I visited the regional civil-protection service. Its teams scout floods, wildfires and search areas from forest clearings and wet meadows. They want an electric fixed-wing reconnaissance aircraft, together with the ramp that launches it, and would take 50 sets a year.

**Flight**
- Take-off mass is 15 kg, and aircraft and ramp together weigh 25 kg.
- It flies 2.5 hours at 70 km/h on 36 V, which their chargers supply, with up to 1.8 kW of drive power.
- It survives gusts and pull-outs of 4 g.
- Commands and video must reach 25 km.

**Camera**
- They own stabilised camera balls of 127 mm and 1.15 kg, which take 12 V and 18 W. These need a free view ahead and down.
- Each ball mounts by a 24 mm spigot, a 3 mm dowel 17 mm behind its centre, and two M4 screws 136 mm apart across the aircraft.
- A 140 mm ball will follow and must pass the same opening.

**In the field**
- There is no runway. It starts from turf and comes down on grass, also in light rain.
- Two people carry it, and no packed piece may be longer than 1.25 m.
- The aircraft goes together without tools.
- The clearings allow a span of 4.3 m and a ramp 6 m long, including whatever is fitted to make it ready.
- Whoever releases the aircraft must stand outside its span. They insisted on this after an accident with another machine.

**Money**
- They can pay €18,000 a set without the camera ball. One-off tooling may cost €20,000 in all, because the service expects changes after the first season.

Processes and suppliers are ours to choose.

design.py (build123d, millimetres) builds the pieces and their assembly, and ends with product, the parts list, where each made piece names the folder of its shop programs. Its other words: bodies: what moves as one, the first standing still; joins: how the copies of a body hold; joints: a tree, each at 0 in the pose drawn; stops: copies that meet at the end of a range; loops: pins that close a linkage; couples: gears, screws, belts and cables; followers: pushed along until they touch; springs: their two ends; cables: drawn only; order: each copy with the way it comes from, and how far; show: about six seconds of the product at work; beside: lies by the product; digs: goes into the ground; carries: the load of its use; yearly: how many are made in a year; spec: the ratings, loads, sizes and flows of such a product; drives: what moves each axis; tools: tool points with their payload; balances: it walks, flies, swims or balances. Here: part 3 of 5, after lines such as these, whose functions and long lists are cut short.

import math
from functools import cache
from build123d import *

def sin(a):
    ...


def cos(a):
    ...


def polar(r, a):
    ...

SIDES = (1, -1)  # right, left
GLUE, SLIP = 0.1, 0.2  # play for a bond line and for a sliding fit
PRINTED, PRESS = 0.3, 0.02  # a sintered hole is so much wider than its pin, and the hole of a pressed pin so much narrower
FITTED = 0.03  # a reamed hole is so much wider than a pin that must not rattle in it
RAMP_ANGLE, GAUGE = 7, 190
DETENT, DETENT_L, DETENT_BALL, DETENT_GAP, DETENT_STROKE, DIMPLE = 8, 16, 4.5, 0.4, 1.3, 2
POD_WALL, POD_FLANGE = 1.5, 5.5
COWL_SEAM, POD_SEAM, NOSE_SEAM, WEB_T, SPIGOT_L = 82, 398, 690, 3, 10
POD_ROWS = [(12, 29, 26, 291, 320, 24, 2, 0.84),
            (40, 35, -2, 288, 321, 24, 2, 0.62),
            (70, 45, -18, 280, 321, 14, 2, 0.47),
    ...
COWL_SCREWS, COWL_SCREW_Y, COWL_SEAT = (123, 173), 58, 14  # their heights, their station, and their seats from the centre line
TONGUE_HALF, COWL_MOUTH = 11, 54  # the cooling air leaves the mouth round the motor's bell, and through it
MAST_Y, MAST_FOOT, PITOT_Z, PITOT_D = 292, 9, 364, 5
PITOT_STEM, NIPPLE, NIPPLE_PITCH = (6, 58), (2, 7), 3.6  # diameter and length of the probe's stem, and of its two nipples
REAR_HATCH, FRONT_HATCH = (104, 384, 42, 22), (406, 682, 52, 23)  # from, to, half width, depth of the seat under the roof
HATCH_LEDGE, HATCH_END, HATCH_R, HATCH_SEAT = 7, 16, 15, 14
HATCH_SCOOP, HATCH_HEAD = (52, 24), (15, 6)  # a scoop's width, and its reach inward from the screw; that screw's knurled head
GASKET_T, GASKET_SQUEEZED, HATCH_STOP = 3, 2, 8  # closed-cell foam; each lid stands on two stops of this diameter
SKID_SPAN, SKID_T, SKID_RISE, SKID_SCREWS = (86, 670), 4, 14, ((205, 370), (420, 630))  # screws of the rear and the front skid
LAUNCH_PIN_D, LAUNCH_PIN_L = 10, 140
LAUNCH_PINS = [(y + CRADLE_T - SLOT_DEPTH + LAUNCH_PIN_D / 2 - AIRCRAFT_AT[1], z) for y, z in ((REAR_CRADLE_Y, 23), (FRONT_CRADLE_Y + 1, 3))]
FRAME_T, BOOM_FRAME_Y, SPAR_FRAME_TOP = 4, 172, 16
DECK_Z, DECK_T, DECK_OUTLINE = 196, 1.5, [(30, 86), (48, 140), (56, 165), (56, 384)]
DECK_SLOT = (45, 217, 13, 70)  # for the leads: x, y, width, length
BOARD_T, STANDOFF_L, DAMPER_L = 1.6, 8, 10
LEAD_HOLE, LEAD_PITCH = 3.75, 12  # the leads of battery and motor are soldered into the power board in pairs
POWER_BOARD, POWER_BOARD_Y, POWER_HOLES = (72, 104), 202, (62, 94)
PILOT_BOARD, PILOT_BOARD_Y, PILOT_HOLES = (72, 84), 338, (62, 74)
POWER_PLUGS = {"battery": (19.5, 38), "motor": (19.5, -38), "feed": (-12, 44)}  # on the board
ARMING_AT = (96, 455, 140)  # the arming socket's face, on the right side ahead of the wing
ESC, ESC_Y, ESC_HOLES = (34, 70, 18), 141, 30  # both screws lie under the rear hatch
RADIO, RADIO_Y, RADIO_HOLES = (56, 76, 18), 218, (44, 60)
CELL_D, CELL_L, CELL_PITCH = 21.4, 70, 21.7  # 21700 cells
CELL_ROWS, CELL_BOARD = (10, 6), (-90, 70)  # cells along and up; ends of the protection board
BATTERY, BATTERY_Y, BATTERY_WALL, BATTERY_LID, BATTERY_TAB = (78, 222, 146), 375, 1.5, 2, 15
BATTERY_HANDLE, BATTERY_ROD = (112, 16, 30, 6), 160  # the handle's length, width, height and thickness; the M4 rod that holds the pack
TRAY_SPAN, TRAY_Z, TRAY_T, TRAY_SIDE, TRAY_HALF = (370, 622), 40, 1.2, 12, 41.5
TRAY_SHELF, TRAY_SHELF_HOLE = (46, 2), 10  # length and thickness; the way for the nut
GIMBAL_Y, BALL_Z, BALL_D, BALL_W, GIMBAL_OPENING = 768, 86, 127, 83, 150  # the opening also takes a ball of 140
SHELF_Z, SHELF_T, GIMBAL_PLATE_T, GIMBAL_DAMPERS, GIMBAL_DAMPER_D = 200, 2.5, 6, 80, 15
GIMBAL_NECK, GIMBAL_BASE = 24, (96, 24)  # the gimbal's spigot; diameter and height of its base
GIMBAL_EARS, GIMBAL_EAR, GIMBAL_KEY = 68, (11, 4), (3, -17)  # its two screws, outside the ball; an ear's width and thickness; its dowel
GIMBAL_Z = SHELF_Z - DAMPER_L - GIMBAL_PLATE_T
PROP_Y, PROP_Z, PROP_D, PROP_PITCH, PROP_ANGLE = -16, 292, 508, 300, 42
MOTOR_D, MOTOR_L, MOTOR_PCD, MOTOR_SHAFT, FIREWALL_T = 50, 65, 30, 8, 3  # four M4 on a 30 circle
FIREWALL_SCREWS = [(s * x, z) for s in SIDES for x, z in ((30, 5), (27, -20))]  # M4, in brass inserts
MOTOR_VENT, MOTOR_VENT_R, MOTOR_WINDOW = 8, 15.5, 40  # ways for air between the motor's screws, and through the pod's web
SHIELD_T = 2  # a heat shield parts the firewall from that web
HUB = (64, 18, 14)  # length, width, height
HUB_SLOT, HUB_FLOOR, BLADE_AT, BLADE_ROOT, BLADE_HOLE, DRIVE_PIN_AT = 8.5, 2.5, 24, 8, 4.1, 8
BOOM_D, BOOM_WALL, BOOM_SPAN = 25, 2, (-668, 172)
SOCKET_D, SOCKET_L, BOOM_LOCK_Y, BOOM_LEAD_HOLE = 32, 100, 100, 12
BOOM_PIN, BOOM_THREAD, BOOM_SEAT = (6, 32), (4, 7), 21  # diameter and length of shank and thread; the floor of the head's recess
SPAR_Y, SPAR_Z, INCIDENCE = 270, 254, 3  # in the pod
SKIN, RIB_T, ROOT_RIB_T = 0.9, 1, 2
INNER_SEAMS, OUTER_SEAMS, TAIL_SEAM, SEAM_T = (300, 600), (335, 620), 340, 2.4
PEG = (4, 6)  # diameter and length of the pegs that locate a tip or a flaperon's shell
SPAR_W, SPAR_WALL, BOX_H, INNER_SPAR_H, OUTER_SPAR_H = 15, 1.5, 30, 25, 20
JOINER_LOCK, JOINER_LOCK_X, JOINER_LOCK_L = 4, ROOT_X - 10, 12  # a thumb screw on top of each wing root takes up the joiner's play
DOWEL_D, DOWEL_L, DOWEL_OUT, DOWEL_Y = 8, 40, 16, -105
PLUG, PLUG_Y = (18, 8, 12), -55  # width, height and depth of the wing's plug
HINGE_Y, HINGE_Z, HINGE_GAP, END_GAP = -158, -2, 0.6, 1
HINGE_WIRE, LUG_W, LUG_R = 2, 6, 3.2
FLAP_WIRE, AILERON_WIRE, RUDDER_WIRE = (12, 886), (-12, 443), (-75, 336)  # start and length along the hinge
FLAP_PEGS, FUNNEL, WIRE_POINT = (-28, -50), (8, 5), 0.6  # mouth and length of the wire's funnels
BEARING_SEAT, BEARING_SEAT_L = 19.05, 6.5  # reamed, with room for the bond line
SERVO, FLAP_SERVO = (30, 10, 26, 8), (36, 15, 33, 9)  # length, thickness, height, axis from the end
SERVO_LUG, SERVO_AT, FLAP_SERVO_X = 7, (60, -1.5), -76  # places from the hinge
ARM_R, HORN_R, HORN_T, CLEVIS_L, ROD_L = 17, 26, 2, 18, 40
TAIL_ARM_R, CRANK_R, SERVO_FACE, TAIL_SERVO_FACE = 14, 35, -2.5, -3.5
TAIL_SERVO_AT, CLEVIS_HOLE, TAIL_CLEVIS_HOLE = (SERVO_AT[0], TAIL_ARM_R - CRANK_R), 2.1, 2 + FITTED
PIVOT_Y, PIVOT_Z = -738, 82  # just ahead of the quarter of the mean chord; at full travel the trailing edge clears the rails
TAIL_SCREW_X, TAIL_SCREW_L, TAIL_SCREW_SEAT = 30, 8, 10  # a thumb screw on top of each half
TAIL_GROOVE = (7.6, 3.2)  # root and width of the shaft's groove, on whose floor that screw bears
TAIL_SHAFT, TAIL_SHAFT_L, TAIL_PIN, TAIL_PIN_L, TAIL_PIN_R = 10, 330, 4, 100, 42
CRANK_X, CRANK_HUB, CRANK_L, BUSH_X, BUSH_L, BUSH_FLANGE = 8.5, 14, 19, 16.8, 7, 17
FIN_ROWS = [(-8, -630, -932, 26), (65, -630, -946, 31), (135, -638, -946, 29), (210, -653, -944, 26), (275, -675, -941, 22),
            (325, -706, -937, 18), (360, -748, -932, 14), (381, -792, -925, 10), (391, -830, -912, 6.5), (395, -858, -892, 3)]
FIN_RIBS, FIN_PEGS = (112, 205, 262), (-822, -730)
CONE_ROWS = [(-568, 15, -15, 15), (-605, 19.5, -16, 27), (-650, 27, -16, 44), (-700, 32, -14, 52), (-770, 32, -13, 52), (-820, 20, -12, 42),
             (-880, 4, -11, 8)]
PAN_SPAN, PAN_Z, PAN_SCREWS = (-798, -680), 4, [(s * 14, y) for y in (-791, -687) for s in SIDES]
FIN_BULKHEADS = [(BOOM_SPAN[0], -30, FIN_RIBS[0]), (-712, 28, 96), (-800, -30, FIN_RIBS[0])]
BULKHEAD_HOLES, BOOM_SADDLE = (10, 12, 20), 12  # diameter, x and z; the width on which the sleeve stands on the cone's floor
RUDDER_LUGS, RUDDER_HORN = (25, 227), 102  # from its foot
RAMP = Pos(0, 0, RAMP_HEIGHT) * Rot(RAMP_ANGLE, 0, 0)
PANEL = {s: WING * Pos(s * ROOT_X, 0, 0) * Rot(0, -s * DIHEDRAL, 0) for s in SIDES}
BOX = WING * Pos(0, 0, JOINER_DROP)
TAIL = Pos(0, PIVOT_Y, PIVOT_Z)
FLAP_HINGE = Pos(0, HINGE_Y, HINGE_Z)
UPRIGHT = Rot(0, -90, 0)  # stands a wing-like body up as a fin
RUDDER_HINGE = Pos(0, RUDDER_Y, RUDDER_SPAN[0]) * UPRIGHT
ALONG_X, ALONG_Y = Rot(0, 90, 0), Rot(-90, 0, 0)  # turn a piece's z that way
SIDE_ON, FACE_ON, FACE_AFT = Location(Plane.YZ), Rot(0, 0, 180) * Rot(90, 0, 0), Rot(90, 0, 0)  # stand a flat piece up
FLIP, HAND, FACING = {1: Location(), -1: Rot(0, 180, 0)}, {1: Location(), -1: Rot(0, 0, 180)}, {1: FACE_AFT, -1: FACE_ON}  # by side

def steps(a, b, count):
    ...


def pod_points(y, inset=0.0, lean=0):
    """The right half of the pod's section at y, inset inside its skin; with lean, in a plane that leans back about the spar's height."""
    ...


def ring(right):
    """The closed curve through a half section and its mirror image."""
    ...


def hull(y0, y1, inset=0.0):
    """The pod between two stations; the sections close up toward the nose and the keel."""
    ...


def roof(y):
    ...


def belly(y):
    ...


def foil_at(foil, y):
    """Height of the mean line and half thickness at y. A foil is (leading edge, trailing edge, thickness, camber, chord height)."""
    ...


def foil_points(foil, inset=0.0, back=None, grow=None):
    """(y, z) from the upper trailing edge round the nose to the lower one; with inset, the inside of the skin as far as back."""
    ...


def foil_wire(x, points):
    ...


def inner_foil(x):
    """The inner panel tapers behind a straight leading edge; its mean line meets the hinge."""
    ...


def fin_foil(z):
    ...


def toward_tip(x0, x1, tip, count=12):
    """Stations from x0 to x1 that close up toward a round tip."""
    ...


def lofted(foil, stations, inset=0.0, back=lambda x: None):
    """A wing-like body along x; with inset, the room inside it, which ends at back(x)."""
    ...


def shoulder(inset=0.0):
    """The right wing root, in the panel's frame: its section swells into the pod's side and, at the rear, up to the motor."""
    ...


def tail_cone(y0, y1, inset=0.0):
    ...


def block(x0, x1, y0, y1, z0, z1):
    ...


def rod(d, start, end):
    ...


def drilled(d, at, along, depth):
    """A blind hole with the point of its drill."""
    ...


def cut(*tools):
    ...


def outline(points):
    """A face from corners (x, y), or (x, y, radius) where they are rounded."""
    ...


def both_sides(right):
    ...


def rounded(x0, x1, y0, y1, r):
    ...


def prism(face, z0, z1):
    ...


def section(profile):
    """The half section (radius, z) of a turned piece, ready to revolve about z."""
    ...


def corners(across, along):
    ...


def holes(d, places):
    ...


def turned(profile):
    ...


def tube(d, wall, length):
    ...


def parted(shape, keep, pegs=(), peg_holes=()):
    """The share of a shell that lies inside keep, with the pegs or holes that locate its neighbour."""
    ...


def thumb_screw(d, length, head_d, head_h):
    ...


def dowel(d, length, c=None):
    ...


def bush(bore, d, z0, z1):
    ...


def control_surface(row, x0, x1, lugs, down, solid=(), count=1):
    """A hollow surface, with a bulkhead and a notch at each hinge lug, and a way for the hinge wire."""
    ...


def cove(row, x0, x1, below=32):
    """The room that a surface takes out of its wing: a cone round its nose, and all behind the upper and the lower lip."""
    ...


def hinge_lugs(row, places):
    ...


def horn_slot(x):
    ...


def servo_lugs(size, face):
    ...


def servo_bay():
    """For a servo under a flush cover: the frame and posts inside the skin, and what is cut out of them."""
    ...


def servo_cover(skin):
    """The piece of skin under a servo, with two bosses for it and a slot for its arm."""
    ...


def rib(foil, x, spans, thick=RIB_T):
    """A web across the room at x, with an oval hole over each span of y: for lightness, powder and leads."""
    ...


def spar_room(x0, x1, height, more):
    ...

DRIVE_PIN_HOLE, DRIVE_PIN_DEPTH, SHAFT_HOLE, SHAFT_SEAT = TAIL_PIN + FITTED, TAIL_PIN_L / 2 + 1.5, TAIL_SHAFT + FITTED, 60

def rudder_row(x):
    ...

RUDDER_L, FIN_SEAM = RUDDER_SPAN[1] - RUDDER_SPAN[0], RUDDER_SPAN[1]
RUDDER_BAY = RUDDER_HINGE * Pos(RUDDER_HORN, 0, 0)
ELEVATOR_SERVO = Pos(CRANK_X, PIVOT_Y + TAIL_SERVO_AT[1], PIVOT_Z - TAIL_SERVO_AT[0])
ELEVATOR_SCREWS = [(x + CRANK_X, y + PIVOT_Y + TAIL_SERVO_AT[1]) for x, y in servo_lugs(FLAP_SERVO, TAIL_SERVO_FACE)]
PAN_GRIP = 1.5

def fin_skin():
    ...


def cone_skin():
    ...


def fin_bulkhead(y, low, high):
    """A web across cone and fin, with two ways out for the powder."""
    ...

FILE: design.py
@cache
def fin():
    """The fin with the tail cone, which takes the boom, the tailplane's bushes and its servo.
    A hood on the left boss catches the crank's hub as the pan goes in, and holds it in line for the shaft."""
    frame, bay = servo_bay()
    web = lambda x: rudder_row(x)[0] + HINGE_GAP + 1.2
    with BuildPart() as room:
        add(UPRIGHT * lofted(lambda z: fin_foil(z + 1.5 * max(z / FIN_SEAM, 0) ** 4),
                             toward_tip(FIN_ROWS[0][0] + 1.5, FIN_ROWS[-3][0] - 6, FIN_ROWS[-1][0] + 5, 14), SKIN + 0.1,
                             lambda z: fin_foil(z)[1] + 28))
        add(tail_cone(CONE_ROWS[1][0] - 10, CONE_ROWS[-2][0], 1.3))
        cut(RUDDER_HINGE * prism(outline([(-1.5, web(0)), (RUDDER_L + 12, web(RUDDER_L)), (RUDDER_L + 12, -6), (RUDDER_L + 1.5, -6),
                                          (RUDDER_L + 1.5, -120), (-1.5, -120)]), -40, 40))
        cut(*(UPRIGHT * rib(fin_foil(z), z, ((-815, fin_foil(z)[0] - 40),), t) for z, t in (*((z, RIB_T) for z in FIN_RIBS), (FIN_SEAM, SEAM_T))))
        cut(block(-BOOM_SADDLE / 2, BOOM_SADDLE / 2, BOOM_SPAN[0] - 2, CONE_ROWS[0][0], -30, 0))
        cut(rod(BOOM_D + 3.5, (0, CONE_ROWS[0][0], 0), (0, BOOM_SPAN[0] - 2, 0)), block(-0.6, 0.6, BOOM_SPAN[0], CONE_ROWS[0][0], -30, 60))
        cut(*(fin_bulkhead(*row) for row in FIN_BULKHEADS))
        cut(*(block(-40, 40, y - 4, y + 4, PAN_Z - 30, PAN_Z + 7) for _, y in PAN_SCREWS[::2]))
        cut(*(RUDDER_BAY * f for f in frame))
    with BuildSketch(Plane.YZ) as arc:
        with BuildLine():
            way = CenterArc((PIVOT_Y, PIVOT_Z), TAIL_PIN_R, 158, 44)
        SlotArc(way, TAIL_PIN + 1.5)
    with BuildSketch() as hood:
        r = CRANK_HUB / 2 + 0.4
        add(outline(both_sides([(r + 7, -12), (r + 2, 0), (r + 2, r + 2, r)])))
        add(outline(both_sides([(r + 5.4, -12), (r, 0)])), mode=Mode.SUBTRACT)
        Circle(r, mode=Mode.SUBTRACT)
    with BuildPart() as part:
        add(fin_skin())
        add(cone_skin())
        cut(room.part)
        add([TAIL * rod(BUSH_FLANGE, (s * (BUSH_X - BUSH_L), 0, 0), (s * BUSH_X, 0, 0)) for s in SIDES])
        extrude(TAIL * Pos(BUSH_L - BUSH_X - 1.5, 0, 0) * SIDE_ON * hood.face(), 10, dir=(1, 0, 0))
        cut(RUDDER_HINGE * cove(rudder_row, 0, RUDDER_L))
        add([RUDDER_HINGE * lug for lug in hinge_lugs(rudder_row, RUDDER_LUGS)])
        cut(RUDDER_HINGE * rod(HINGE_WIRE + PRINTED, (RUDDER_WIRE[0] - 20, 0, 0), (sum(RUDDER_WIRE) + 1, 0, 0)),
            TAIL * rod(TAIL_SHAFT + 2 + PRINTED, (-20, 0, 0), (20, 0, 0)))
        extrude(arc.sketch, 20, both=True, mode=Mode.SUBTRACT)
        cut(rod(BOOM_D + PRINTED, (0, -500, 0), (0, BOOM_SPAN[0], 0)), rod(BOOM_LEAD_HOLE, (0, BOOM_SPAN[0] + 2, 7), (0, PAN_SPAN[1] - 14, 15)))
        cut(block(-40, 40, PAN_SPAN[0] - 0.25, PAN_SPAN[1] + 0.25, -30, PAN_Z), *(rod(1.8, (x, y, 0), (x, y, PAN_Z + 8)) for x, y in PAN_SCREWS))
        cut(*(RUDDER_BAY * b for b in bay))
    return part.part


def fin_pegs(play=0.0):
    return [rod(PEG[0] + play, (0, y, FIN_SEAM - PEG[1]), (0, y, FIN_SEAM + 1)) for y in FIN_PEGS]


def make_fin():
    return parted(fin(), block(-50, 50, -1000, -500, -50, FIN_SEAM), peg_holes=fin_pegs(PRINTED))


def make_fin_tip():
    return parted(fin(), block(-50, 50, -1000, -500, FIN_SEAM, 450), pegs=fin_pegs())


def make_tail_pan():
    """Closes the tail cone from below. Its two screws draw the tailplane's servo down on two ribs."""
    (length, thick, height, axis), (_, y, z) = FLAP_SERVO, ELEVATOR_SERVO.position
    seat, face = z - 1, CRANK_X + TAIL_SERVO_FACE
    ribs = [(at - 1, at + 1) for at in (y - axis + 3, y - axis + length - 3)]
    with BuildPart() as part:
        add(cone_skin())
        add(block(-40, 40, *PAN_SPAN, -30, PAN_Z), mode=Mode.INTERSECT)
        cut(tail_cone(PAN_SPAN[1] - 1.5, PAN_SPAN[0] + 1.5, 1.8).cut(*(rod(8, (x, y, -30), (x, y, 30)) for x, y in PAN_SCREWS),
                                                                     *(rod(6, (x, y, -30), (x, y, 30)) for x, y in ELEVATOR_SCREWS),
                                                                     *(block(-40, 40, *rib, -30, 30) for rib in ribs)))
        add([rod(6, (x, y, PAN_Z - 1), (x, y, seat)) for x, y in ELEVATOR_SCREWS])
        add([block(face - height + 1, face, *rib, PAN_Z - 1, z - thick / 2) for rib in ribs])
        cut(*(rod(1.8, (x, y, seat - 10), (x, y, seat)) for x, y in ELEVATOR_SCREWS))
        cut(*(rod(2.4, (x, y, -30), (x, y, PAN_Z)) for x, y in PAN_SCREWS))
        cut(*(rod(4.8, (x, y, -30), (x, y, PAN_Z - PAN_GRIP)) for x, y in PAN_SCREWS))
    return part.part


def make_rudder():
    with BuildPart() as part:
        add(control_surface(rudder_row, END_GAP, RUDDER_L - END_GAP, RUDDER_LUGS, 25, [(RUDDER_HORN, 3, 24)], 4))
        cut(horn_slot(RUDDER_HORN))
    return part.part


def make_rudder_cover():
    return servo_cover(RUDDER_BAY.inverse() * fin_skin())


CRANK_HOLES = ((SHAFT_HOLE, 0), (TAIL_CLEVIS_HOLE, -CRANK_R), (DRIVE_PIN_HOLE, -TAIL_PIN_R))


def crank_face():
    with BuildSketch() as face:
        add(outline([(0, 5), (-TAIL_PIN_R - 4.5, 4.5, 4), (-TAIL_PIN_R - 4.5, -4.5, 4), (0, -5)]))
        Circle(CRANK_HUB / 2 + 1)
        fillet([v for v in face.vertices() if abs(math.hypot(v.X, v.Y) - CRANK_HUB / 2 - 1) < 0.01 and v.X < 0], 4)
    return face.face()


def make_crank():
    """Slides on the tailplane's shaft, between the bushes; the servo's rod moves it, and its drive pin moves both halves.
    With the halves off, the shaft pushes out, and the pan comes away with servo, rod and crank."""
    with BuildPart() as part:
        extrude(crank_face(), HORN_T)
        Cylinder(CRANK_HUB / 2, CRANK_L, align=(Align.CENTER, Align.CENTER, Align.MIN))
        for d, x in CRANK_HOLES:
            cut(rod(d, (x, 0, 0), (x, 0, CRANK_L)))
    return part.part


def make_tail_bush():
    bore, r, flange = TAIL_SHAFT / 2 + 0.03, TAIL_SHAFT / 2 + 1, BUSH_FLANGE / 2
    return turned([(bore, -BUSH_L), (r, -BUSH_L), (r, 0), (flange, 0), (flange, 1), (bore, 1)])


TAIL_GROOVES, SHAFT_POINT = [TAIL_SHAFT_L / 2 + s * TAIL_SCREW_X for s in SIDES], 1.5


def make_tail_shaft():
    root, width = TAIL_GROOVE
    with BuildPart() as part:
        add(dowel(TAIL_SHAFT, TAIL_SHAFT_L, SHAFT_POINT))
        cut(*(bush(root, TAIL_SHAFT + 1, z - width / 2, z + width / 2) for z in TAIL_GROOVES))
    return part.part


def make_tail_pin():
    """Bonded in the right half; it slides through the crank and into the left one."""
    return dowel(TAIL_PIN, TAIL_PIN_L, WIRE_POINT)


def make_boom_plug():
    r = BOOM_D / 2 - BOOM_WALL - GLUE
    return turned([(0, -14), (r, -14), (r, 0), (6, 0), (6, 5), (5, 6), (0, 6)])


def make_boom_receptacle():
    return turned([(0, 6.5), (6.2, 6.5), (6.2, 0), (9.9, 0), (9.9, 12), (0, 12)])


def lock_holes(z, far):
    """For the boom's screw: reamed on the left, and of the given size on the right."""
    return [rod(d, (0, 0, z), (s * SOCKET_D, 0, z)) for d, s in zip((far, BOOM_PIN[0] + FITTED), SIDES)]


def make_boom():
    with BuildPart() as part:
        add(tube(BOOM_D, BOOM_WALL, BOOM_SPAN[1] - BOOM_SPAN[0]))
        cut(*lock_holes(BOOM_LOCK_Y - BOOM_SPAN[0], BOOM_THREAD[0] + 0.2))
    return part.part


# ---------------------------------------------------------------- pod

def hatch_frame(hatch):
    """The middle of a hatch's flat seat, which follows the fall of the roof."""
    y0, y1, _, depth = hatch
    return Pos(0, (y0 + y1) / 2, (roof(y0) + roof(y1)) / 2 - depth) * Rot(math.degrees(math.atan2(roof(y1) - roof(y0), y1 - y0)), 0, 0)


def hatch_plan(hatch, side=0.0, end=None):
    y0, y1, half, _ = hatch
    reach = (y1 - y0) / 2 - (side if end is None else end)
    return rounded(side - half, half - side, -reach, reach, HATCH_R - side)


def hatch_screws(hatch):
    return [(0, s * ((hatch[1] - hatch[0]) / 2 - HATCH_END / 2 - 0.5)) for s in SIDES]

def hatch_well(hatch):
    """The coaming with its two blind bosses, and what is cut out of it."""
    at = hatch_frame(hatch)
    coaming = [prism(hatch_plan(hatch, -1.2), -1.5, 60), *(rod(10, (x, y, -10), (x, y, 0)) for x, y in hatch_screws(hatch))]
    cuts = [prism(hatch_plan(hatch), 0, 60), prism(hatch_plan(hatch, HATCH_LEDGE, HATCH_END), -2, 1),
            *(rod(5, (x, y, -8), (x, y, 1)) for x, y in hatch_screws(hatch))]
    return [at * c for c in coaming], [at * c for c in cuts]


def hatch_lid(hatch, span, bosses=()):
    """Its rim squeezes the gasket until two stops stand on the coaming. Each thumb screw lies in a scoop that takes a finger on both sides of it."""
    at, (wide, reach), screws = hatch_frame(hatch).inverse(), HATCH_SCOOP, hatch_screws(hatch)
    solid = [block(-half, half, y - long, y + long, z, 61) for x, y in screws
             for half, long, z in ((8, 8, -1), (wide / 2 + 1.2, reach + 1.2, HATCH_SEAT - 1.5))]
    with BuildPart() as part:
        add(at * hull(*span))
        add(prism(hatch_plan(hatch, 0.3), GASKET_SQUEEZED, 60), mode=Mode.INTERSECT)
        cut((at * hull(*span, 1.2) & prism(hatch_plan(hatch, 3.3), 0, 60)).cut(*solid, *(at * boss for boss in bosses)))
        add([rod(HATCH_STOP, (x, y, 0), (x, y, GASKET_SQUEEZED)) for x, y in screws])
        cut(*(rod(4.4, (x, y, 0), (x, y, 60)) for x, y in screws))
        cut(*(prism(rounded(-wide / 2, wide / 2, y - reach, y + reach, 10), HATCH_SEAT, 60) for x, y in screws))
    return part.part


def make_hatch_screw():
    """Its D-ring lies folded round the hub on its head, and stands up above the lid to be turned."""
    (d, high), wire = HATCH_HEAD, 2
    ring = (d - wire) / 2
    with BuildPart() as part:
        add([thumb_screw(4, 20, d, high), rod(d - 2 * wire - 1, (0, 0, high), (0, 0, high + wire + 0.6))])
        with BuildSketch(Plane.XZ), Locations((ring, high + wire / 2 + 0.2)):
            Circle(wire / 2)
        revolve(axis=Axis.Z, revolution_arc=180)
        add(rod(wire + 0.2, (-d / 2 - 0.1, 0, high + wire / 2 + 0.2), (d / 2 + 0.1, 0, high + wire / 2 + 0.2)))
    return part.part


def gasket(hatch):
    with BuildPart() as part:
        with BuildSketch():
            add(hatch_plan(hatch, 0.4))
            add(hatch_plan(hatch, HATCH_LEDGE, HATCH_END), mode=Mode.SUBTRACT)
            holes(HATCH_STOP + 0.5, hatch_screws(hatch))
        extrude(amount=GASKET_T)
    return part.part


REAR_SPAN, FRONT_SPAN = (POD_ROWS[0][0], POD_SEAM), (POD_SEAM, NOSE_SEAM)


def make_rear_hatch():
    """Opens over both boards and the flaperons' servos, and carries the pitot's mast."""
    with BuildPart() as part:
        add(hatch_lid(REAR_HATCH, REAR_SPAN, [rod(MAST_FOOT + 4, (0, MAST_Y, roof(MAST_Y) - 5), (0, MAST_Y, 330))]))
        cut(hatch_frame(REAR_HATCH).inverse() * rod(MAST_FOOT + PRINTED, (0, MAST_Y, 300), (0, MAST_Y, 330)))
    return part.part


def make_front_hatch():
    return hatch_lid(FRONT_HATCH, FRONT_SPAN)


def make_rear_gasket():
    return gasket(REAR_HATCH)


def make_front_gasket():
    return gasket(FRONT_HATCH)


def pair(shape):
    return [shape, shape.mirror(Plane.YZ)]


def pin_bosses(y, z):
    return [rod(LAUNCH_PIN_D + 6, (s * 18, y, z), (s * 70, y, z)) for s in SIDES]


def pin_hole(y, z):
    return rod(LAUNCH_PIN_D + PRINTED, (-80, y, z), (80, y, z))


def skid_bosses(screws):
    return [rod(7, (0, y, -30), (0, y, belly(y) + POD_FLANGE)) for y in screws]


def skid_holes(screws):
    return [rod(1.8, (0, y, -30), (0, y, belly(y) + POD_FLANGE + 1)) for y in screws]


def seam_flange(y0, y1):
    """A bonding flange along the keel and the roof, on both sides of the centre line."""
    stations = steps(y0 - 1, y1 + 1, 12)
    inside = outline([(y, belly(y) + POD_FLANGE) for y in stations] + [(y, roof(y) - POD_FLANGE) for y in stations[::-1]])
    return block(-SEAM_T / 2, SEAM_T / 2, y0, y1, -30, 340).cut(SIDE_ON * prism(inside, -SEAM_T, SEAM_T))


def half_shell(whole, side, hatch, screws):
    """The bosses on the centre line stay whole on the right half, and locate the left one."""
    def keys(play):
        return [*(hatch_frame(hatch) * block(-5.5 - play, 1, y - 5.5 - play, y + 5.5 + play, -11, 0.5) for _, y in hatch_screws(hatch)),
                *(block(-4 - play, 1, y - 4 - play, y + 4 + play, -30, belly(y) + 10) for y in screws)]
    if side > 0:
        return parted(whole, block(0, 130, 0, 800, -30, 340).fuse(*keys(0)).clean())
    return parted(whole, block(-130, 0, 0, 800, -30, 340), peg_holes=keys(GLUE))


@cache
def pod_rear():
    """The pod behind its first seam, with both wing roots, before the cowl is parted from it."""
    foil, (coaming, well) = inner_foil(0), hatch_well(REAR_HATCH)
    mid, plug, (w, h, _) = foil_at(foil, DOWEL_Y)[0], foil_at(foil, PLUG_Y)[0], PLUG
    bosses = [block(-19, 1, DOWEL_Y - 6, DOWEL_Y + 6, -40, 40), block(-14, 1, HINGE_Y - 12, HINGE_Y + 12, -40, 40),
              block(-22, 1, -SPAR_W / 2 - 2, SPAR_W / 2 + 2, -40, 40)]
    seats = [rod(DOWEL_D + PRINTED, (-17, DOWEL_Y, mid), (1, DOWEL_Y, mid)),
             FLAP_HINGE * drilled(BEARING_SEAT, (1, 0, 0), (-1, 0, 0), 1 + BEARING_SEAT_L), FLAP_HINGE * rod(15, (-15, 0, 0), (-2, 0, 0)),
             block(-3, 1, PLUG_Y - w / 2 - GLUE, PLUG_Y + w / 2 + GLUE, plug - h / 2 - GLUE, plug + h / 2 + GLUE)]
    with BuildPart() as room:
        add(hull(POD_ROWS[0][0] + 2, POD_SEAM + 1, POD_WALL))
        add(pair(PANEL[1] * shoulder(POD_WALL)))
        cut(block(-130, 130, COWL_SEAM, COWL_SEAM + WEB_T, -30, 340))
        cut(seam_flange(COWL_SEAM + 1, POD_SEAM - SPIGOT_L - 1), *skid_bosses(SKID_SCREWS[0]))
        cut(block(-65, 65, REAR_HATCH[1] - 0.5, POD_SEAM - SPIGOT_L - 0.3, roof(REAR_HATCH[1]) - REAR_HATCH[3] - 1, 340))  # a beam under the roof, ahead of the hatch
        cut(*coaming, *pin_bosses(*LAUNCH_PINS[0]), rod(18, (-SOCKET_D / 2 - 0.2, BOOM_LOCK_Y, 0), (-40, BOOM_LOCK_Y, 0)))
        cut(*(b for boss in bosses for b in pair(PANEL[1] * boss)))
        cut(*(block(s * 25 - 13.8, s * 25 + 13.8, COWL_SCREW_Y - 6, COWL_SCREW_Y + 6, z - 6, z + 6) for z in COWL_SCREWS for s in SIDES))
        cut(*(rod(10, (x, COWL_SEAM + 1, PROP_Z + z), (x, COWL_SEAM + 11, PROP_Z + z)) for x, z in FIREWALL_SCREWS))
        cut(block(-60, 60, COWL_SEAM + 1, COWL_SEAM + WEB_T + SHIELD_T, PROP_Z - 32, 340))
        cut(block(-50, 50, COWL_SEAM + 1, COWL_SEAM + 12, DECK_Z - 2.5, DECK_Z - GLUE))
    with BuildPart() as part:
        add(hull(*REAR_SPAN))
        add(pair(PANEL[1] * shoulder()))
        cut(room.part)
        cut(*well, pin_hole(*LAUNCH_PINS[0]), BOX * spar_room(-130, 130, BOX_H, 0.15), *skid_holes(SKID_SCREWS[0]))
        cut(*(BOX * rod(JOINER_LOCK + 1, (s * JOINER_LOCK_X, 0, 0), (s * JOINER_LOCK_X, 0, 40)) for s in SIDES))
        cut(*(s for seat in seats for s in pair(PANEL[1] * seat)))
    return part.part


def make_cowl():
    with BuildPart() as part:
        add(pod_rear())
        add(block(-130, 130, -20, COWL_SEAM - 0.1, -30, 340), mode=Mode.INTERSECT)
        cut(rod(COWL_MOUTH, (0, -20, PROP_Z), (0, 15, PROP_Z)), rod(BOOM_D + 1, (0, 0, 0), (0, COWL_SEAM, 0)))
        cut(*(rod(3.2, (-30, COWL_SCREW_Y, z), (30, COWL_SCREW_Y, z)) for z in COWL_SCREWS))
        cut(*(rod(6.5, (s * COWL_SEAT, COWL_SCREW_Y, z), (s * 40, COWL_SCREW_Y, z)) for z in COWL_SCREWS for s in SIDES))
        cut(*(rod(6, (s * 22, 0, 240), (s * 22, 40, 246)) for s in SIDES), *(rod(5, (s * 27, 30, PROP_Z), (s * 45, 30, PROP_Z)) for s in SIDES))  # vents
    return part.part


@cache
def pod_centre():
    with BuildPart() as part:
        add(pod_rear())
        add(block(-130, 130, COWL_SEAM, POD_SEAM + 5, -30, 340), mode=Mode.INTERSECT)
        add([block(-TONGUE_HALF, TONGUE_HALF, COWL_SCREW_Y - 6, COWL_SEAM + 1, z - 4, z + 4) for z in COWL_SCREWS])
        cut(*(rod(2.3, (-20, COWL_SCREW_Y, z), (20, COWL_SCREW_Y, z)) for z in COWL_SCREWS))
        cut(Pos(0, COWL_SEAM, PROP_Z) * FACE_ON * prism(firewall_outline(PRINTED), -1, SHIELD_T))
        cut(rod(MOTOR_WINDOW, (0, COWL_SEAM - 1, PROP_Z), (0, COWL_SEAM + 6, PROP_Z)),
            *(rod(5, (x, COWL_SEAM - 1, PROP_Z + z), (x, COWL_SEAM + 12, PROP_Z + z)) for x, z in FIREWALL_SCREWS))
        cut(FACE_AFT * prism(rounded(-24, 24, 212, 258, 10), -COWL_SEAM - 4, -COWL_SEAM + 1))  # cooling air
        cut(FACE_AFT * prism(rounded(-8, 8, DECK_Z - 13, DECK_Z - 4, 4), -COWL_SEAM - 4, -COWL_SEAM + 1))  # the motor's leads
        cut(rod(SOCKET_D + PRINTED, (0, COWL_SEAM - 1, 0), (0, COWL_SEAM + SOCKET_L, 0)))
        cut(rod(BOOM_PIN[0] + 1, (0, BOOM_LOCK_Y, 0), (-40, BOOM_LOCK_Y, 0)), rod(14, (-BOOM_SEAT, BOOM_LOCK_Y, 0), (-40, BOOM_LOCK_Y, 0)))
    return part.part


def make_pod_centre(side):
    return half_shell(pod_centre(), side, REAR_HATCH, SKID_SCREWS[0])


def gimbal_opening():
    return rod(GIMBAL_OPENING, (0, GIMBAL_Y, -30), (0, GIMBAL_Y, 150))


def spigot(y0, y1, inset0, inset1, at0, at1):
    """A lip that laps under the next section's skin."""
    wire = lambda y, inset, at: Pos(0, y - at, 0) * ring(pod_points(at, POD_WALL + inset))
    way = math.copysign(0.5, y1 - y0)
    return Solid.make_loft([wire(y0, inset0, at0),
                            wire(y1, inset1, at1)]).cut(Solid.make_loft([wire(y0 - way, inset0 + 1.3, at0), wire(y1 + way, inset1 + 1.3, at1)]))


TRAY_RIBS, BATTERY_TOP = (LAUNCH_PINS[1][0] - 1, 500, 614), TRAY_Z + TRAY_T + BATTERY[2]  # the first rib also carries the front launch pin
XT90, XT90_PITCH, XT90_PIN = (21, 10, 21), 11, 4.5  # an XT90 socket's width, thickness and depth, and its pins


def arming_block(more, x0, x1):
    (_, y, z), (a, b, _) = ARMING_AT, XT90
    return SIDE_ON * prism(rounded(y - a / 2 - more, y + a / 2 + more, z - b / 2 - more, z + b / 2 + more, more), x0, x1)


def tray_shelf():
    (length, thick), front, top = TRAY_SHELF, TRAY_SPAN[1], TRAY_Z - GLUE
    return block(-110, 110, front - length, front, top - thick, top).cut(rod(TRAY_SHELF_HOLE, (0, BATTERY_SCREW_Y, 0), (0, BATTERY_SCREW_Y, TRAY_Z)))


@cache
def pod_front():
    coaming, well = hatch_well(FRONT_HATCH)
    with BuildPart() as room:
        add(hull(POD_SEAM + WEB_T, NOSE_SEAM - WEB_T, POD_WALL))
        cut(*coaming, *pin_bosses(*LAUNCH_PINS[1]), *(block(-110, 110, y, y + 2, -30, TRAY_Z - GLUE) for y in TRAY_RIBS))
        cut(tray_shelf())
        cut(*skid_bosses(SKID_SCREWS[1]))
        cut(seam_flange(*FRONT_SPAN))
    with BuildPart() as part:
        add(hull(*FRONT_SPAN))
        cut(room.part)
        add(spigot(POD_SEAM + 1, POD_SEAM - SPIGOT_L, 0.1, 0.7, POD_SEAM, POD_SEAM))
        add(spigot(NOSE_SEAM - 1, NOSE_SEAM + SPIGOT_L, 0.25, 0.25, NOSE_SEAM - 1, NOSE_SEAM + SPIGOT_L))
        for window in ([(46, TRAY_Z - GLUE, 3), (84, 150, 30), (84, BATTERY_TOP + 0.5, 10)],
                       [(84, BATTERY_TOP + 16, 10), (80, 245, 25), (30, 278, 20)]):  # the bar between them holds the battery down
            cut(FACE_AFT * prism(outline(both_sides(window)), -POD_SEAM - WEB_T - 1, -POD_SEAM + 0.1))
        cut(FACE_AFT * prism(rounded(-48, 48, 75, 228, 20), -NOSE_SEAM - 0.1, -NOSE_SEAM + WEB_T + 1))
        add(arming_block(2.5, ARMING_AT[0] - 16, ARMING_AT[0]))
        cut(*well, pin_hole(*LAUNCH_PINS[1]), gimbal_opening(), *skid_holes(SKID_SCREWS[1]), arming_block(GLUE, 60, 110))
    return part.part


def make_pod_front(side):
    return half_shell(pod_front(), side, FRONT_HATCH, SKID_SCREWS[1])


def make_nose():
    tip = POD_ROWS[-1][0]
    seats = [(x, GIMBAL_Y + y) for x, y in corners(GIMBAL_DAMPERS, GIMBAL_DAMPERS)]
    with BuildPart() as room:
        add(hull(NOSE_SEAM - 1, tip - 6, POD_WALL))
        cut(block(-110, 110, NOSE_SEAM + SPIGOT_L + 1, GIMBAL_Y + 52, SHELF_Z, SHELF_Z + SHELF_T),
            *(rod(10, (x, y, SHELF_Z + 1), (x, y, SHELF_Z + 8)) for x, y in seats))
        cut(block(-110, 110, GIMBAL_Y - 54, GIMBAL_Y - 51, SHELF_Z - 9, SHELF_Z + 1))  # a rib behind the dampers
    with BuildPart() as part:
        add(hull(NOSE_SEAM, tip))
        cut(room.part)
        cut(gimbal_opening(), rod(30, (0, GIMBAL_Y, SHELF_Z - 1), (0, GIMBAL_Y, SHELF_Z + 3)),
            *(rod(5, (x, y, SHELF_Z - 1), (x, y, SHELF_Z + 9)) for x, y in seats))
    return part.part


def skid(span, y0, y1, screws):
    rear, front = SKID_SPAN
    top = [(y, belly(y) + SKID_RISE) for y in steps(front - 45, rear + 45, 10)]
    with BuildPart() as part:
        add(hull(*span, -SKID_T))
        extrude(Plane.YZ * outline([(rear, -40), (front, -40), (front, belly(front) + 4), *top, (rear, belly(rear) + 2)]), 70, both=True,
                mode=Mode.INTERSECT)
        add(block(-70, 70, y0, y1, -40, 60), mode=Mode.INTERSECT)
        cut(hull(*span, -0.06))
        cut(*(rod(2.4, (0, y, -40), (0, y, 40)) for y in screws))
        cut(*(rod(4.8, (0, y, -40), (0, y, belly(y) - 1.8)) for y in screws))
    return part.part


def make_rear_skid():
    return skid(REAR_SPAN, 0, POD_SEAM - 0.2, SKID_SCREWS[0])


def make_skid():
    return skid(FRONT_SPAN, POD_SEAM + 0.2, NOSE_SEAM, SKID_SCREWS[1])


PROBE = Pos(0, MAST_Y, PITOT_Z)


def probe_head(play=0.0):
    return ALONG_Y * turned([(0, -14), (2 + play, -14), (5 + play, -5), (5 + play, 10), (3.8 + play, 16), (0, 16)])


def make_mast():
    """A fairing round the probe's stem."""
    with BuildPart() as part:
        add(Pos(0, MAST_Y, 0) * UPRIGHT * lofted(lambda z: (10 + (PITOT_Z - z) / 12, -12 - (PITOT_Z - z) / 5, 10, 0, 0), (305, PITOT_Z - 3)))
        cut(hull(MAST_Y - 30, MAST_Y + 30, -GLUE))
        add(rod(MAST_FOOT, (0, MAST_Y, roof(MAST_Y) - 5), (0, MAST_Y, roof(MAST_Y) + 4)))
        cut(PROBE * probe_head(GLUE), rod(PITOT_STEM[0] + PRINTED, (0, MAST_Y, 300), (0, MAST_Y, PITOT_Z)))
    return part.part


def make_pitot():
    """A pitot-static probe: the tube's mouth feeds the front nipple under its stem, and the ring of holes the rear one."""
    (d, drop), r = PITOT_STEM, PITOT_D / 2
    with BuildPart() as part:
        add([probe_head(), rod(d, (0, 0, 0), (0, 0, -drop)), ALONG_Y * turned([(0, 0), (r, 0), (r, 72), (1.3, 78), (1, 78), (1, 60), (0, 60)])])
        add([rod(NIPPLE[0], (0, s * NIPPLE_PITCH / 2, -drop), (0, s * NIPPLE_PITCH / 2, -drop - NIPPLE[1])) for s in SIDES])
        cut(rod(1, (-r, 48, 0), (r, 48, 0)), rod(1, (0, 52, -r), (0, 52, r)))
    return part.part


def frame_face(y, lean=0):
    """A frame's outline inside the skin: x across, and up from the boom or, if it leans with the wing, from the spar."""
    points = pod_points(y, POD_WALL + 0.15, lean)
    return Face(ring([Vector(p.X, (p.Z - SPAR_Z - (y - SPAR_Y) * sin(lean) * cos(lean)) / cos(lean) if lean else p.Z, 0) for p in points]))


def make_boom_frame():
    """Holds the front of the boom's socket, backs the rear launch pin and carries the deck."""
    with BuildPart() as part:
        with BuildSketch():
            add(frame_face(BOOM_FRAME_Y))
            add(outline(both_sides([(110, -30), (110, DECK_Z - GLUE)])), mode=Mode.INTERSECT)
            add(outline(both_sides([(22, 52, 14), (42, 130, 20), (40, DECK_Z + 5)])), mode=Mode.SUBTRACT)
            holes(SOCKET_D + 3 * GLUE, [(0, 0)])
            add(outline(both_sides([(9, -30), (9, -5)])), mode=Mode.SUBTRACT)
        extrude(amount=FRAME_T, dir=(0, 0, 1))
    return part.part


SPAR_FRAMES = (-SPAR_W / 2 - GLUE - FRAME_T, SPAR_W / 2 + GLUE)


def spar_frame(offset):
    """Bonded to the joiner box. The deck and the leads pass through its upper window."""
    up = lambda z, d=0: (z - SPAR_Z - (offset + d) * sin(INCIDENCE)) / cos(INCIDENCE)
    deck = up(DECK_Z - GLUE, FRAME_T)
    with BuildPart() as part:
        with BuildSketch():
            add(frame_face(SPAR_Y + offset / cos(INCIDENCE), INCIDENCE))
            add(outline(both_sides([(110, up(-12)), (110, SPAR_FRAME_TOP)])), mode=Mode.INTERSECT)
            add(rounded(-62, 62, deck, -BOX_H / 2 - 2, 2), mode=Mode.SUBTRACT)
            add([rounded(s * PILOT_HOLES[0] / 2 - 6, s * PILOT_HOLES[0] / 2 + 6, deck - 4, deck + 4, 2) for s in SIDES], mode=Mode.SUBTRACT)  # pass the deck's nuts
            add(outline(both_sides([(16, up(22), 10), (68, up(135), 30), (68, up(180), 10)])), mode=Mode.SUBTRACT)
        extrude(amount=FRAME_T, dir=(0, 0, 1))
    return part.part


def make_rear_spar_frame():
    return spar_frame(SPAR_FRAMES[0])


def make_front_spar_frame():
    return spar_frame(SPAR_FRAMES[1])


def boom_socket_profile():
    r, b, floor = SOCKET_D / 2, BOOM_D / 2 + 0.05, BOOM_SPAN[1] - COWL_SEAM + 0.5
    return [(b + 0.6, 0), (r, 0), (r, SOCKET_L - 0.8), (r - 0.8, SOCKET_L), (10, SOCKET_L), (10, floor), (b, floor), (b, 0.6)]


def make_boom_socket():
    with BuildPart() as part:
        revolve(section(boom_socket_profile()), Axis.Z)
        cut(*lock_holes(BOOM_LOCK_Y - COWL_SEAM, BOOM_THREAD[0]))
    return part.part


def make_launch_pin():
    """Each end has a dimple for the ball of a plunger."""
    r, length = LAUNCH_PIN_D / 2, LAUNCH_PIN_L
    return turned([(0, DIMPLE), (DIMPLE, 0), (r - 1, 0), (r, 1), (r, length - 1), (r - 1, length), (DIMPLE, length), (0, length - DIMPLE)])


# ---------------------------------------------------------------- deck, electrics and battery

FLAP_SERVOS = {s: PANEL[s] * FLAP_HINGE * Pos(s * FLAP_SERVO_X, 0, 0) for s in SIDES}
FLAP_SERVO_LUGS = [FLAP_SERVOS[s] * Pos(s * x, y, 1) for s in SIDES for x, y in servo_lugs(FLAP_SERVO, 0)]
FLAP_SERVO_SCREWS, SERVO_SLIDE = FLAP_SERVO_LUGS[1::2], 6
PEDESTAL_FEET = [(round(p.position.X), round(p.position.Y)) for p in FLAP_SERVO_LUGS]
STANDOFFS = [(x, POWER_BOARD_Y + y) for x, y in corners(*POWER_HOLES)]
PILOT_DAMPERS = [(x, PILOT_BOARD_Y + y) for x, y in corners(*PILOT_HOLES)]
ESC_SCREWS = [(0, ESC_Y + s * ESC_HOLES / 2) for s in SIDES]
RADIO_SCREWS = [(x, RADIO_Y + y) for x, y in corners(*RADIO_HOLES)]
DECK_TOP = DECK_Z + DECK_T


def deck_slot(more=0.0):
    w, length = (size / 2 + more for size in DECK_SLOT[2:])
    return rounded(-w, w, -length, length, 5 + more)


def make_grommet():
    with BuildPart() as part:
        add([prism(deck_slot(), 0, DECK_T), prism(deck_slot(1.5), DECK_T, DECK_T + 1.2), prism(deck_slot(0.5), -1.2, 0)])
        cut(prism(deck_slot(-1), -2, 4))
    return part.part


def make_deck():
    """Carries the electrics, and spreads the heat of the controller and the radio under it."""
    with BuildPart() as part:
        with BuildSketch():
            add(outline(both_sides([(x, y, 4) for x, y in DECK_OUTLINE])))
            holes(4.2, STANDOFFS + PILOT_DAMPERS)
            holes(3.4, ESC_SCREWS + RADIO_SCREWS + PEDESTAL_FEET)
            add([Pos(s * DECK_SLOT[0], DECK_SLOT[1]) * deck_slot() for s in SIDES], mode=Mode.SUBTRACT)
            add(rounded(-22, 22, 296, 372, 10), mode=Mode.SUBTRACT)
        extrude(amount=DECK_T)
    return part.part


def make_pedestal():
    """Stands on the deck, and holds both flaperon servos in line with their hinges.
    Each is fitted through the hatch: it slides outward into its shaft, its rear lug under a hook, and one screw holds the front lug."""
    (x, rear), (_, front) = PEDESTAL_FEET[:2]
    hook = Plane.XZ * outline([(-3, -14), (7.5, -6), (7.5, 3.5), (-0.5, 3.5), (-0.5, GLUE), (4.2, GLUE), (4.2, -2), (-3, -2)])
    with BuildPart() as part:
        add([rod(8, (u, v, DECK_TOP), (u, v, 250)) for u, v in PEDESTAL_FEET])
        add([block(s * x - 1, s * x + 1, rear, front, DECK_TOP, 228) for s in SIDES])
        add(block(-x, x, (rear + front) / 2 - 1, (rear + front) / 2 + 1, DECK_TOP, 228))
        for s in SIDES:
            length, thick, height, axis = FLAP_SERVO
            cut(FLAP_SERVOS[s] * block(-s * height / 2 - 12, -s * height / 2 + 12, -30, 50, -1, 30))
            cut(FLAP_SERVOS[s] * block(-s * height / 2 - 12, -s * height / 2 + 12, -axis - 0.3, length - axis + 0.3, -thick / 2 - 0.3, 0))
        for s, lug in zip(SIDES, FLAP_SERVO_LUGS[::2]):
            extrude(lug * Pos(0, -1, 0) * HAND[s] * hook, 4, both=True)
        cut(*(p * rod(1.8, (0, 0, -9), (0, 0, 0)) for p in FLAP_SERVO_SCREWS),
            *(rod(2.3, (u, v, DECK_Z), (u, v, DECK_TOP + 10)) for u, v in PEDESTAL_FEET))
    return part.part


def board(size, pattern):
    with BuildPart() as part:
        with BuildSketch():
            RectangleRounded(*size, 3)
            holes(3.2, corners(*pattern))
        extrude(amount=BOARD_T)
    return part.part


def make_power_board():
    leads = [(x + s * LEAD_PITCH / 2, y) for x, y in (POWER_PLUGS["battery"], POWER_PLUGS["motor"]) for s in SIDES]
    with BuildPart() as part:
        add(board(POWER_BOARD, POWER_HOLES))
        cut(*(rod(LEAD_HOLE, (x, y, 0), (x, y, BOARD_T)) for x, y in leads))
    return part.part


def make_pilot_board():
    return board(PILOT_BOARD, PILOT_HOLES)


def make_arming_plug():
    """A loop of wire bridges its two pins, and is its handle."""
    with BuildPart() as part:
        add(make_battery_plug())
        with Locations(Pos(0, 0, XT90[2] - 3) * FACE_AFT):
            Torus(7.5, 2.25)
    return part.part


def finned_box(size, screws):
    """A unit that hangs under the deck, with cooling fins below."""
    w, length, h = size
    with BuildPart() as part:
        extrude(rounded(-w / 2, w / 2, -length / 2, length / 2, 3), -h)
        cut(*(block(x - 1.5, x + 1.5, -length, length, -h, 5 - h) for x in steps(6 - w / 2, w / 2 - 6, round(w / 6) - 2)))
        cut(*(rod(3, (x, y, -6), (x, y, 0)) for x, y in screws))
    return part.part


def make_controller():
    return finned_box(ESC, [(x, y - ESC_Y) for x, y in ESC_SCREWS])


def make_radio():
    return finned_box(RADIO, corners(*RADIO_HOLES))


def bobbin(d, size, stud, hole):
    """A rubber mount with a stud below and a tapped hole above, both of the given size."""
    r, t = d / 2, size / 2
    return turned([(0, -stud), (t, -stud), (t, 0), (r, 0), (r, 1), (0.8 * r, DAMPER_L / 2), (r, DAMPER_L - 1), (r, DAMPER_L), (t, DAMPER_L),
                   (t, DAMPER_L - hole), (0, DAMPER_L - hole)])


PILOT_BOBBIN, GIMBAL_BOBBIN = (8, 3, 4, 5.5), (GIMBAL_DAMPER_D, 4, 8, 5)


def make_receiver():
    with BuildPart() as part:
        extrude(rounded(-20, 20, -20, 20, 8), 12)
        fillet(part.faces().sort_by(Axis.Z)[-1].edges(), 3)
    return part.part


def make_antenna():
    with BuildPart() as part:
        extrude(rounded(-7, 7, -45, 45, 2), 1.5)
    return part.part


BATTERY_SCREW_Y, BATTERY_KNOB_Z = BATTERY_Y + BATTERY[1] + BATTERY_TAB / 2 + 1.5, BATTERY[2] - BATTERY_LID


def tray_windows():
    return [rounded(-24, 24, y, y + 80, 10) for y in (42, 140)]


def make_tray():
    """A channel in which the battery slides; its z = 0 is the underside."""
    r = TRAY_T
    with BuildPart() as part:
        with BuildSketch(Plane.XZ):
            add(outline(both_sides([(TRAY_HALF, 0, 2 * r), (TRAY_HALF, TRAY_SIDE)])))
            add(outline(both_sides([(TRAY_HALF - r, r, r), (TRAY_HALF - r, TRAY_SIDE + 1)])), mode=Mode.SUBTRACT)
        extrude(amount=TRAY_SPAN[0] - TRAY_SPAN[1])
        cut(rod(5.4, (0, BATTERY_SCREW_Y - TRAY_SPAN[0], 0), (0, BATTERY_SCREW_Y - TRAY_SPAN[0], r)))
        cut(*(prism(window, 0, r) for window in tray_windows()))
    return part.part


def make_battery_case():
    """A column at its front leads the rod that holds it down, so that the knob lies on top."""
    (w, length, h), y = BATTERY, BATTERY_SCREW_Y - BATTERY_Y
    with BuildPart() as part:
        extrude(rounded(-w / 2, w / 2, 0, length, 3), h - BATTERY_LID)
        cut(prism(rounded(BATTERY_WALL - w / 2, w / 2 - BATTERY_WALL, BATTERY_WALL, length - BATTERY_WALL, 1.5), BATTERY_WALL, h))
        add(prism(rounded(-23, 23, length - 1, length + BATTERY_TAB, 0.4), 0, 5))
        for s in SIDES:
            extrude(Plane.YZ.offset(s * 22) * outline([(length - 1, 4), (length + BATTERY_TAB - 1, 4), (length - 1, 50)]), 1, both=True)
        add([rod(9, (0, y, 0), (0, y, BATTERY_KNOB_Z)), block(-1, 1, length - 1, y, 0, BATTERY_KNOB_Z)])
        cut(rod(4.8, (0, y, 0), (0, y, h)))
    return part.part


BATTERY_SOCKET, SOCKET_PROUD = (XT90, (0, 205)), 9  # its size and its place in the lid, and how far it stands out


def make_battery_lid():
    """Its handle lifts the pack out through the front hatch."""
    (w, length, _), (span, wide, high, thick) = BATTERY, BATTERY_HANDLE
    (a, b, _), (x, y) = BATTERY_SOCKET
    inside = BATTERY_WALL + GLUE
    with BuildPart() as part:
        extrude(rounded(-w / 2, w / 2, 0, length, 3), BATTERY_LID)
        with BuildSketch():
            add(rounded(inside - w / 2, w / 2 - inside, inside, length - inside, 1.5))
            add(rounded(inside + 1.2 - w / 2, w / 2 - inside - 1.2, inside + 1.2, length - inside - 1.2, 0.5), mode=Mode.SUBTRACT)
        extrude(amount=-4)
        with BuildSketch(Plane.YZ), Locations((length / 2, BATTERY_LID)):
            add(outline(both_sides([(span / 2, 0), (span / 2, high, 14)])))
            add(outline(both_sides([(span / 2 - thick, 0), (span / 2 - thick, high - thick, 8)])), mode=Mode.SUBTRACT)
        extrude(amount=wide / 2, both=True)
        for s in SIDES:
            foot = outline(both_sides([(w / 2 - 1, 0), (w / 2 - 1, BATTERY_LID + 1), (wide / 2 - 1, 14)]))
            extrude(Plane.XZ.offset(s * (span - thick) / 2 - length / 2) * foot, 1.5, both=True)
        cut(block(x - a / 2 - GLUE, x + a / 2 + GLUE, y - b / 2 - GLUE, y + b / 2 + GLUE, -1, 3))
    return part.part


def make_battery_knob():
    return turned([(2, 0), (4, 0), (4, 5.2), (8, 5.2), (8, 9.2), (2, 9.2)])


def make_battery_socket():
    (a, b, depth), _ = BATTERY_SOCKET
    with BuildPart() as part:
        add(block(-a / 2, a / 2, -b / 2, b / 2, -depth, 0))
        cut(*(rod(XT90_PIN, (s * XT90_PITCH / 2, 0, -10), (s * XT90_PITCH / 2, 0, 0)) for s in SIDES))
    return part.part


def make_battery_plug():
    (a, b, depth), _ = BATTERY_SOCKET
    with BuildPart() as part:
        add(block(-a / 2, a / 2, -b / 2, b / 2, 0, depth))
        add([rod(XT90_PIN, (s * XT90_PITCH / 2, 0, -9), (s * XT90_PITCH / 2, 0, 0)) for s in SIDES])
    return part.part


def make_cell_block():
    """Sixty cells between two holders, with the protection board on top."""
    along, up = CELL_ROWS
    length, height = along * CELL_PITCH, up * CELL_PITCH
    with BuildPart() as part:
        with BuildSketch(Plane.YZ):
            with Locations((0, height / 2)), GridLocations(CELL_PITCH, CELL_PITCH, along, up):
                Circle(CELL_D / 2)
        extrude(amount=CELL_L / 2, both=True)
        add([block(s * (CELL_L / 2 + 0.7) - 1.5, s * (CELL_L / 2 + 0.7) + 1.5, -length / 2, length / 2, 0, height + 1) for s in SIDES])
        add(block(-CELL_L / 2, CELL_L / 2, *CELL_BOARD, height, height + 5))
    return part.part


# ---------------------------------------------------------------- motor and propeller: z points aft along the shaft

MOTOR_SCREWS = corners(MOTOR_PCD * cos(45), MOTOR_PCD * cos(45))
MOTOR_Y = COWL_SEAM - FIREWALL_T
HUB_SEAT = MOTOR_Y - PROP_Y - HUB[2] / 2
MOTOR_VENTS = [polar(MOTOR_VENT_R, a) for a in range(0, 360, 90)]


def firewall_outline(more=0.0):
    return outline(both_sides([(34 + more, -27 - more, 5), (36 + more, 9 + more, 5), (15, 22 + more, 8)]))


def make_firewall():
    with BuildPart() as part:
        with BuildSketch():
            add(firewall_outline())
            holes(4.5, MOTOR_SCREWS + FIREWALL_SCREWS)
            holes(12, [(0, 0)])
            holes(MOTOR_VENT, MOTOR_VENTS)
        extrude(amount=FIREWALL_T)
    return part.part


def make_heat_shield():
    with BuildPart() as part:
        with BuildSketch():
            add(firewall_outline())
            holes(4.5, FIREWALL_SCREWS)
            holes(MOTOR_WINDOW, [(0, 0)])
        extrude(amount=SHIELD_T)
    return part.part


def make_stator():
    """Air enters through its base, and passes between the windings."""
    with BuildPart() as part:
        revolve(section([(MOTOR_SHAFT / 2 + 0.05, 0), (22, 0), (24, 2), (24, 7), (11, 7), (11, 12), (20.5, 12), (20.5, MOTOR_L - 10),
                         (MOTOR_SHAFT / 2 + 0.05, MOTOR_L - 10)]), Axis.Z)
        cut(*(rod(4, (x, y, 0), (x, y, 6.5)) for x, y in MOTOR_SCREWS), *(rod(MOTOR_VENT, (x, y, 0), (x, y, 7)) for x, y in MOTOR_VENTS))
        with BuildSketch(Plane.XY.offset(12)), PolarLocations(17, 12):
            Rectangle(8, 2.5)
        extrude(amount=MOTOR_L, mode=Mode.SUBTRACT)
    return part.part


def make_rotor():
    r, s = MOTOR_D / 2, MOTOR_SHAFT / 2
    with BuildPart() as part:
        revolve(section([(0, 1), (s, 1), (s, MOTOR_L - 9.8), (21, MOTOR_L - 9.8), (21, 8), (r, 8), (r, MOTOR_L - 6), (r - 6, MOTOR_L), (11, MOTOR_L),
                         (11, HUB_SEAT), (s, HUB_SEAT), (s, HUB_SEAT + HUB[2] + 10), (0, HUB_SEAT + HUB[2] + 10)]), Axis.Z)
        add([rod(3, (s * DRIVE_PIN_AT, 0, HUB_SEAT), (s * DRIVE_PIN_AT, 0, HUB_SEAT + 5)) for s in SIDES])
        cut(*(rod(7, (*polar(15, a), MOTOR_L - 10), (*polar(15, a), MOTOR_L)) for a in range(0, 360, 60)))  # vents in the bell
    return part.part


BLADE_Z = HUB_FLOOR + 5.5
HUB_FORK, HUB_RELIEF, HUB_BORE = BLADE_AT - 5.5, 2.1, MOTOR_SHAFT + 0.03


def hub_face():
    return rounded(-HUB[0] / 2, HUB[0] / 2, -HUB[1] / 2, HUB[1] / 2, 2)


def fork_face():
    with BuildSketch() as face:
        add(rounded(HUB_FORK, HUB[0] / 2 + 8, -HUB_SLOT / 2, HUB_SLOT / 2, HUB_RELIEF))
        with Locations(*((HUB_FORK + HUB_RELIEF, s * HUB_SLOT / 2) for s in SIDES)):
            Circle(HUB_RELIEF)
        with Locations((HUB_FORK + HUB_RELIEF, 0)):
            Rectangle(2 * HUB_RELIEF, HUB_SLOT)
    return face.face()

def make_hub():
    """A fork at each end takes a blade; the fork's floor stops the blade when it opens, and its back when it folds."""
    _, width, height = HUB
    with BuildPart() as part:
        extrude(hub_face(), height)
        for s in SIDES:
            cut(prism(HAND[s] * fork_face(), HUB_FLOOR, height))
            cut(rod(BLADE_HOLE, (s * BLADE_AT, -width, BLADE_Z), (s * BLADE_AT, width, BLADE_Z)),
                rod(3.1, (s * DRIVE_PIN_AT, 0, 0), (s * DRIVE_PIN_AT, 0, height)))
        cut(rod(HUB_BORE, (0, 0, 0), (0, 0, height)))
    return part.part


def make_blade():
    """Its pivot lies along y at the origin."""
    wires = []
    for r, chord, thick in ((38, 10, 7), (52, 18, 6), (75, 31, 5), (105, 39, 4.4), (140, 39, 3.8), (180, 33, 3), (220, 23, 2.2), (244, 14, 1.5),
                            (PROP_D / 2, 7, 1.2)):
        twist = min(math.degrees(math.atan(PROP_PITCH / (2 * math.pi * r))), 30)
        wires.append(Rot(-twist, 0, 0) * foil_wire(r - BLADE_AT, foil_points((0.45 * chord, -0.55 * chord, thick, 0, 0))))
    with BuildPart() as part:
        add(Solid.make_loft(wires))
        with BuildSketch(Plane.XZ):
            with Locations((5.5, 0)):
                SlotCenterToCenter(11, 11)
            holes(BLADE_HOLE, [(0, 0)])
        extrude(amount=BLADE_ROOT / 2, both=True)
    return part.part


# ---------------------------------------------------------------- camera ball

GIMBAL_HUB = GIMBAL_NECK / 2 + 10  # radius
EAR_HOLES, KEY_HOLE = [(s * GIMBAL_EARS, 0) for s in SIDES], (0, GIMBAL_KEY[1])


def make_gimbal_plate():
    """Four arms for the dampers, and two for the gimbal's ears."""
    with BuildPart() as part:
        with BuildSketch() as plate:
            Circle(GIMBAL_HUB)
            for a in (45, -45):
                SlotCenterToCenter(GIMBAL_DAMPERS / cos(45), GIMBAL_DAMPER_D + 1, rotation=a)
            SlotCenterToCenter(2 * GIMBAL_EARS, GIMBAL_EAR[0])
            fillet([v for v in plate.vertices() if abs(math.hypot(v.X, v.Y) - GIMBAL_HUB) < 0.01 and abs(v.Y) > abs(v.X)], 4)
            holes(GIMBAL_NECK + 0.1, [(0, 0)])
            holes(4.5, corners(GIMBAL_DAMPERS, GIMBAL_DAMPERS))
            holes(4, EAR_HOLES)
            holes(GIMBAL_KEY[0] + SLIP, [KEY_HOLE])
        extrude(amount=GIMBAL_PLATE_T)
    return part.part


def make_gimbal_base():
    """Its spigot, with the keyed plug on top, centres it in the plate, and a dowel clocks it. Two screws from below hold its ears."""
    (d, h), t = GIMBAL_BASE, GIMBAL_NECK / 2
    with BuildPart() as part:
        revolve(section([(0, GIMBAL_PLATE_T + 8), (7, GIMBAL_PLATE_T + 8), (7, GIMBAL_PLATE_T), (t - 1, GIMBAL_PLATE_T), (t, GIMBAL_PLATE_T - 1), (t, 0),
                         (d / 2 - 3, 0), (d / 2, -3), (d / 2, -h), (25.05, -h), (25.05, 12 - h), (0, 12 - h)]), Axis.Z)
        with BuildSketch():
            SlotCenterToCenter(2 * GIMBAL_EARS, GIMBAL_EAR[0])
            holes(4.5, EAR_HOLES)
        extrude(amount=-GIMBAL_EAR[1])
        add(Pos(*KEY_HOLE, -1) * dowel(GIMBAL_KEY[0], 5))
    return part.part


def make_gimbal_yoke():
    """About the ball's centre: two cheeks that complete the sphere, under the pan ring."""
    top = GIMBAL_Z - GIMBAL_BASE[1] - BALL_Z
    with BuildPart() as part:
        Sphere(BALL_D / 2)
        add(prism(rounded(-54, 54, -20, 20, 10), 0, top - 4))
        cut(block(-BALL_W / 2 - 0.5, BALL_W / 2 + 0.5, -80, 80, -80, BALL_D / 2 + 1))
        add(rod(GIMBAL_BASE[0], (0, 0, BALL_D / 2 + 1), (0, 0, top - 0.2)))
        add(rod(50, (0, 0, top - 1), (0, 0, top + 12)))
        cut(rod(20.1, (-BALL_W / 2 - 8.2, 0, 0), (BALL_W / 2 + 8.2, 0, 0)))
    return part.part


WINDOWS, WINDOW_Y = ((-16, 0, 34), (21, 4, 26), (14, -22, 8)), 48  # thermal camera, day camera, laser pointer: x, z, diameter


def make_camera_ball():
    with BuildPart() as part:
        Sphere(BALL_D / 2)
        add(block(-BALL_W / 2, BALL_W / 2, -80, WINDOW_Y + 3, -80, 80), mode=Mode.INTERSECT)
        add(rod(20, (-BALL_W / 2 - 8, 0, 0), (BALL_W / 2 + 8, 0, 0)))
        cut(*(rod(d + GLUE, (x, WINDOW_Y, z), (x, 70, z)) for x, z, d in WINDOWS))
    return part.part


def make_window(k):
    return tube(WINDOWS[k][2], 0, 2)


# ---------------------------------------------------------------- where the pieces stand

RAILS = [RAMP * Pos(s * GAUGE / 2, 0, 0) for s in SIDES]
